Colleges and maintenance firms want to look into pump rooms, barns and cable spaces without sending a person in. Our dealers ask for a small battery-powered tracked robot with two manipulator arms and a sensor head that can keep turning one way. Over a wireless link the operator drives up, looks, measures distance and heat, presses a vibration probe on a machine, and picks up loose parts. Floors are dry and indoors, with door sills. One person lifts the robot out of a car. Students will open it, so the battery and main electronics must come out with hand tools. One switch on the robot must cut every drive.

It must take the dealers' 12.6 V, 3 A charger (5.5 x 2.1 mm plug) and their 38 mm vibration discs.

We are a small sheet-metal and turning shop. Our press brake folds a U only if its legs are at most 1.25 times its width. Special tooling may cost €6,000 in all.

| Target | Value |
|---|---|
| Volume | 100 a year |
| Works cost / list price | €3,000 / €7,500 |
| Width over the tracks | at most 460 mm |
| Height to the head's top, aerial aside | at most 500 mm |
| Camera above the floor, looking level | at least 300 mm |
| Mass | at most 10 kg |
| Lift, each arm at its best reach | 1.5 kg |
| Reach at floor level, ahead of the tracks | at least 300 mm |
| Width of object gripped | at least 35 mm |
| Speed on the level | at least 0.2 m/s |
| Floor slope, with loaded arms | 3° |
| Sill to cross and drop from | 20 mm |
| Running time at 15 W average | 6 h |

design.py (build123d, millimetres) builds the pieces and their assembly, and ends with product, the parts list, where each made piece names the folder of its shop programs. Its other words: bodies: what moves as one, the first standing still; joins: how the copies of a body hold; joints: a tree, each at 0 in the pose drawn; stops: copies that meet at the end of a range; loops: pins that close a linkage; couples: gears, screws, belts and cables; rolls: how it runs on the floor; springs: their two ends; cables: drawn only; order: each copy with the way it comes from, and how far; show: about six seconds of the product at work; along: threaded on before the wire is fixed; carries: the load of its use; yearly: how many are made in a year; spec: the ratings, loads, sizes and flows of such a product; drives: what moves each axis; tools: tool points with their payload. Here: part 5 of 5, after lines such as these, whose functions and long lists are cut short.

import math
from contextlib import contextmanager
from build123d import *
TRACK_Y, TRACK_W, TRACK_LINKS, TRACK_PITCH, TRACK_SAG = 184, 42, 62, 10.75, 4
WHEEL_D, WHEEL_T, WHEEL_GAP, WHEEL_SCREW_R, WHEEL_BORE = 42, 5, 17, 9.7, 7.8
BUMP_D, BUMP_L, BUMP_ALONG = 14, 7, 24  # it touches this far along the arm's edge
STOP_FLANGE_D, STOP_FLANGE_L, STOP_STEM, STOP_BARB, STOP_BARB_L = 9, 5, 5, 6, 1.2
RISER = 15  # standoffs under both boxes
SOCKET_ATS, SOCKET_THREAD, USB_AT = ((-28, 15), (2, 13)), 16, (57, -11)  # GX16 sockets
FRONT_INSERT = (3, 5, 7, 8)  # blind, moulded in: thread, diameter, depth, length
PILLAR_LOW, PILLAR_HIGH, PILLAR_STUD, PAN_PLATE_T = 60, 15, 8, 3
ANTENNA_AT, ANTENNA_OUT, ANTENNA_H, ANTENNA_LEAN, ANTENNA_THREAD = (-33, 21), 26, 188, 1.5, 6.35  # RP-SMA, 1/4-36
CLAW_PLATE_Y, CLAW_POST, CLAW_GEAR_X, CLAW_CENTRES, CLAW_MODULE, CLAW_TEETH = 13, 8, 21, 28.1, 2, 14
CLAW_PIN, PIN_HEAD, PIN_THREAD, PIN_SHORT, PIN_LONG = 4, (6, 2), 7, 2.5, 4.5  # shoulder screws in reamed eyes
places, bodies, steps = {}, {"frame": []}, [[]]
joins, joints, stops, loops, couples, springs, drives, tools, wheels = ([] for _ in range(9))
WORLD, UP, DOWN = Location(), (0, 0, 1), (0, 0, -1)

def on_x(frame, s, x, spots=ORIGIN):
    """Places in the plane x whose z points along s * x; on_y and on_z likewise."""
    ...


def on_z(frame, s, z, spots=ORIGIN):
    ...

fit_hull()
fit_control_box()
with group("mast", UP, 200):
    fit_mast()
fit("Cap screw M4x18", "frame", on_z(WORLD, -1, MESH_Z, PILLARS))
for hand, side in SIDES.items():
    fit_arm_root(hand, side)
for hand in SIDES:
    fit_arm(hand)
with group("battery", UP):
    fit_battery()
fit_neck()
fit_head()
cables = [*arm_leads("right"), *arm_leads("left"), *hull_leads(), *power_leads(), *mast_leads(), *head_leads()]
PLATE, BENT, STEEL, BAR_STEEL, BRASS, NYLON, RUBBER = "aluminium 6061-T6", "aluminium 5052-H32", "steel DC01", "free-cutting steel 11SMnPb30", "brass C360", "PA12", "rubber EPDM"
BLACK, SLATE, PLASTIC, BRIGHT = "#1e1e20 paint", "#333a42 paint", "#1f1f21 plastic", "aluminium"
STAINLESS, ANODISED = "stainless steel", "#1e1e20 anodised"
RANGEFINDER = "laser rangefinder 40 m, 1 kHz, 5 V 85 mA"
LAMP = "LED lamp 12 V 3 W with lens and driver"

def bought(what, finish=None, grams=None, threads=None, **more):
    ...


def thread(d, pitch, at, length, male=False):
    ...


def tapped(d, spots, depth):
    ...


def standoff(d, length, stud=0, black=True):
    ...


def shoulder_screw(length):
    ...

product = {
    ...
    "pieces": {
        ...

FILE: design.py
        "Panel nut M16": bought("GX16 panel nut M16 x 1", "chrome", 3, [thread(SOCKET_THREAD, 1, Pos(0, 0, 3), 3)]),
        "Data socket": bought("keyed snap-in panel socket, 2 pins, for the probe", "white plastic", 1, material="PA6"),
        "Rangefinder": bought(RANGEFINDER, "#101012 plastic", 20),
        "Rangefinder lens": bought(RANGEFINDER, "chrome", 1),
        "Infrared ranger": bought("infrared distance sensor 5 V 33 mA, 20 to 150 cm", PLASTIC, 5),
        "Camera": bought("board camera with M12 lens, 5 V 0.2 A", PLASTIC, 9),
        "Thermal sensor": bought("thermal imaging array 32 x 24, 3.3 V 20 mA", PLASTIC, 3),
        "Antenna": bought("2.4 GHz dipole antenna, RP-SMA", "#2c2c2e plastic", 26, [thread(ANTENNA_THREAD, 0.706, on_x(WORLD, 1, ANTENNA_OUT - 2)[0], 8)]),
        "Antenna socket": bought("RP-SMA bulkhead socket with pigtail", "brass", 4, [thread(ANTENNA_THREAD, 0.706, Pos(0, 0, 11), 11, male=True)]),
        "Antenna nut": bought("RP-SMA nut 1/4-36", "brass", 0.5, [thread(ANTENNA_THREAD, 0.706, Pos(0, 0, 2), 2)]),
        "Lamp": bought(LAMP, BLACK, 28),
        "Lamp lens": bought(LAMP, "#e9e6dc plastic", 2),
        "Probe disc": bought("piezo vibration disc on brass, 38 mm", "brass", 5),
        "Lead boot": bought("glue-lined heat-shrink boot", "#e6d21a plastic", 1),
        "Black boot": bought("black glue-lined heat-shrink boot", PLASTIC, 1),
        "Neck plug": bought("keyed in-line plug and socket, 12 pins, 2 A", PLASTIC, 2),
        "Fork tie": bought("cable tie 2.5 mm", PLASTIC, material="PA6", flexible=True),
        "Forearm tie": bought("cable tie 2.5 x 100", PLASTIC, material="PA6", flexible=True),

        "Root tie": bought("cable tie 2.5 x 120", PLASTIC, material="PA6", flexible=True),
        "Grommet": bought("oval rubber grommet 22 x 9", "black rubber", material="rubber"),
        "Head grommet": bought("split rubber grommet for a 14 mm hole", "black rubber", material="rubber"),
        "Skylight": bought("opal diffuser window 12 mm", "white plastic", material="PC"),
        "Lead tie": bought("cable tie 2.5 x 140", PLASTIC, material="PA6", flexible=True),
        "Motor plug": bought("keyed plug, 6 pins, for the track drive", "white plastic", material="PA6"),
        "Head foot": bought("FOOT 16x5"),
        "Tilt buffer": bought("polyurethane cap for an M3 stud", "black rubber", material="TPU"),
        "Bump rubber": bought(f"polyurethane bush {STOP_STEM} x {BUMP_D} x {BUMP_L}, 70 Shore A", "black rubber", material="TPU"),
        "Collar tie": bought("cable tie 4 mm", PLASTIC, 1, material="PA6", flexible=True),
        "Wheel bearing inner ring": bought("BEARING 684"),
        "Wheel bearing outer ring": bought("BEARING 684"),
        "Pan bearing inner ring": bought("BEARING 6801"),
        "Pan bearing outer ring": bought("BEARING 6801"),
        "Claw bearing inner ring": bought("BEARING 623"),
        "Claw bearing outer ring": bought("BEARING 623"),
        "Turn bearing inner ring": bought("flanged ball bearing F624ZZ", "steel", 1),
        "Turn bearing outer ring": bought("flanged ball bearing F624ZZ", "steel", 2.5),
        "Wheel spacer": standoff(3, WHEEL_GAP),
        "Claw post": standoff(3, CLAW_POST, black=False),
        "Mast riser": standoff(4, RISER),
        "Box riser": standoff(4, RISER, 6),
        "Long pillar": standoff(4, PILLAR_LOW, PILLAR_STUD),
        "Spacer 7x4": bought("round steel spacer 4.1 x 7 x 4", "nickel", 0.8),
        "Pilot ring": bought("round aluminium spacer 3.1 x 7 x 2", BRIGHT, 0.2),
        "Shoulder pilot ring": bought("round aluminium spacer 3.1 x 12 x 2", BRIGHT, 0.6),
        "Claw shim": bought("precision shim ring 4 x 6 x 0.2", STAINLESS, 0.025),
        "Post shim": bought("shim ring DIN 988, 3 x 6 x 0.5", STAINLESS, 0.08),
        "Spacer 5x6": bought("round steel spacer 3.1 x 5 x 6", "nickel", 0.55),
        "Insert M3": bought("INSERT M3x6"),
        "Moulded insert M3": bought("blind knurled brass moulding insert M3 x 8", "brass", 0.9, tapped(3, on_z(WORLD, -1, 0), FRONT_INSERT[2]), material=BRASS),
        "Clinch nut M3": bought("CLINCH M3"),
        "Clinch stud M3x5": bought("STUD M3x5"),
        "Clinch stud M3x18": bought("STUD M3x18"),
        "Clinch standoff M3x8": bought("STANDOFF M3x8"),
        "Clinch standoff M3x10": bought("STANDOFF M3x10"),
        "Washer M3": bought("ISO7089 M3"),
        "Washer M4": bought("ISO7089 M4"),
        "Thick washer M4": bought("heavy washer DIN 7349, 4.3 x 12 x 1.6", STAINLESS, 1.2),
        "Nut M4": bought("ISO4032 M4", STAINLESS),
        "Lock nut M3": bought("ISO10511 M3", STAINLESS),
        "Lock nut M4": bought("ISO10511 M4", "blackened steel"),
        "Black screw M2.5x5": bought("ISO7045 M2.5x5", "blackened steel"),
        "Black screw M3x5": bought("ISO7045 M3x5", "blackened steel"),
        "Button screw M3x6": bought("ISO7380 M3x6", "blackened steel"),
        "Button screw M3x20": bought("ISO7380 M3x20", STAINLESS),
        "Cap screw M3x6": bought("ISO4762 M3x6", "blackened steel"),
        "Cap screw M3x10": bought("ISO4762 M3x10", STAINLESS),
        "Cap screw M3x14": bought("ISO4762 M3x14", "blackened steel"),
        "Cap screw M4x10": bought("ISO4762 M4x10", STAINLESS),
        "Cap screw M4x14": bought("ISO4762 M4x14", STAINLESS),
        "Cap screw M4x18": bought("ISO4762 M4x18", STAINLESS),
        "Cap screw M4x20": bought("ISO4762 M4x20", STAINLESS),
        "Cap screw M4x30": bought("ISO4762 M4x30", STAINLESS),
        "Cap screw M4x45": bought("ISO4762 M4x45", STAINLESS),
        "Cap screw M4x55": bought("ISO4762 M4x55", STAINLESS),
        "Cap screw M5x10": bought("ISO4762 M5x10", STAINLESS),
        "Pan screw M2x6": bought("ISO7045 M2x6", STAINLESS),
        "Pan screw M2.5x5": bought("ISO7045 M2.5x5", STAINLESS),
        "Pan screw M2.5x6": bought("ISO7045 M2.5x6", STAINLESS),
        "Pan screw M2.5x8": bought("ISO7045 M2.5x8", STAINLESS),
        "Pan screw M3x5": bought("ISO7045 M3x5", STAINLESS),
        "Pan screw M3x6": bought("ISO7045 M3x6", STAINLESS),
        "Pan screw M3x8": bought("ISO7045 M3x8", STAINLESS),
        "Pan screw M3x10": bought("ISO7045 M3x10", STAINLESS),
        "Pan screw M3x20": bought("ISO7045 M3x20", STAINLESS),
        "Pan screw M4x8": bought("ISO7045 M4x8", STAINLESS),
        "Set screw M3x4": bought("ISO4026 M3x4", STAINLESS),
        "Set screw M3x5": bought("ISO4026 M3x5", STAINLESS),
        "Set screw M4x4": bought("ISO4026 M4x4", STAINLESS),
        "Shoulder screw 4x2.5": shoulder_screw(PIN_SHORT),
        "Shoulder screw 4x4.5": shoulder_screw(PIN_LONG),
        "Tapping screw 2.2x6.5": bought("TAPPING 2.2x6.5", "blackened steel"),
        "Tapping screw 2.2x9.5": bought("TAPPING 2.2x9.5", "blackened steel"),
        "Tapping screw 2.9x6.5": bought("TAPPING 2.9x6.5", "blackened steel"),
        "Tapping screw 2.9x9.5": bought("TAPPING 2.9x9.5", "blackened steel"),
    },
    "bodies": bodies,
    "joins": joins,  # every thread in metal that has no lock nut also gets medium threadlocker
    "joints": joints,
    "stops": stops,
    "loops": loops,
    "couples": couples,
    "springs": springs,
    "drives": drives,
    "tools": tools,
    "cables": cables,
    "order": steps[0],
    "rolls": {"along": [1, 0, 0], "wheels": wheels, "driven_by": "right wheel 1"},
    "carries": [{"on": ["Deck frame-1"], "newtons": 50}],
    "show": [
        {"move": {"right track": 360, "left track": 360, "pan": 25, "tilt": -20}, "seconds": 1.5},
        {"move": {"left turn": -12, "left shoulder": -55, "left elbow": -25, "left second elbow": 35, "left wrist": 38, "left roll": 60, "left claw": -15}, "light": True, "seconds": 1.2},
        {"move": {"right turn": 14, "right shoulder": -15, "right elbow": -65, "right second elbow": -15, "right wrist": 70, "right roll": -80, "right claw": 50}, "seconds": 1.3},
        {"move": {"right claw": 0}, "seconds": 0.5},
        {"move": {"right turn": -40, "right shoulder": 35, "right elbow": -45, "right second elbow": -10, "right wrist": 45, "right roll": 40, "pan": -40, "tilt": 25}, "seconds": 1.5},
    ],
    "spec": {"grams": 8000, "size": [None, 2 * TRACK_Y + TRACK_W, None], "volts": 11.1, "watts": 15, "run_hours": 6,
             "loads": [{"on": tool["on"], "at": tool["at"], "newtons": 15, "way": [0, 0, -1]} for tool in tools]},
}
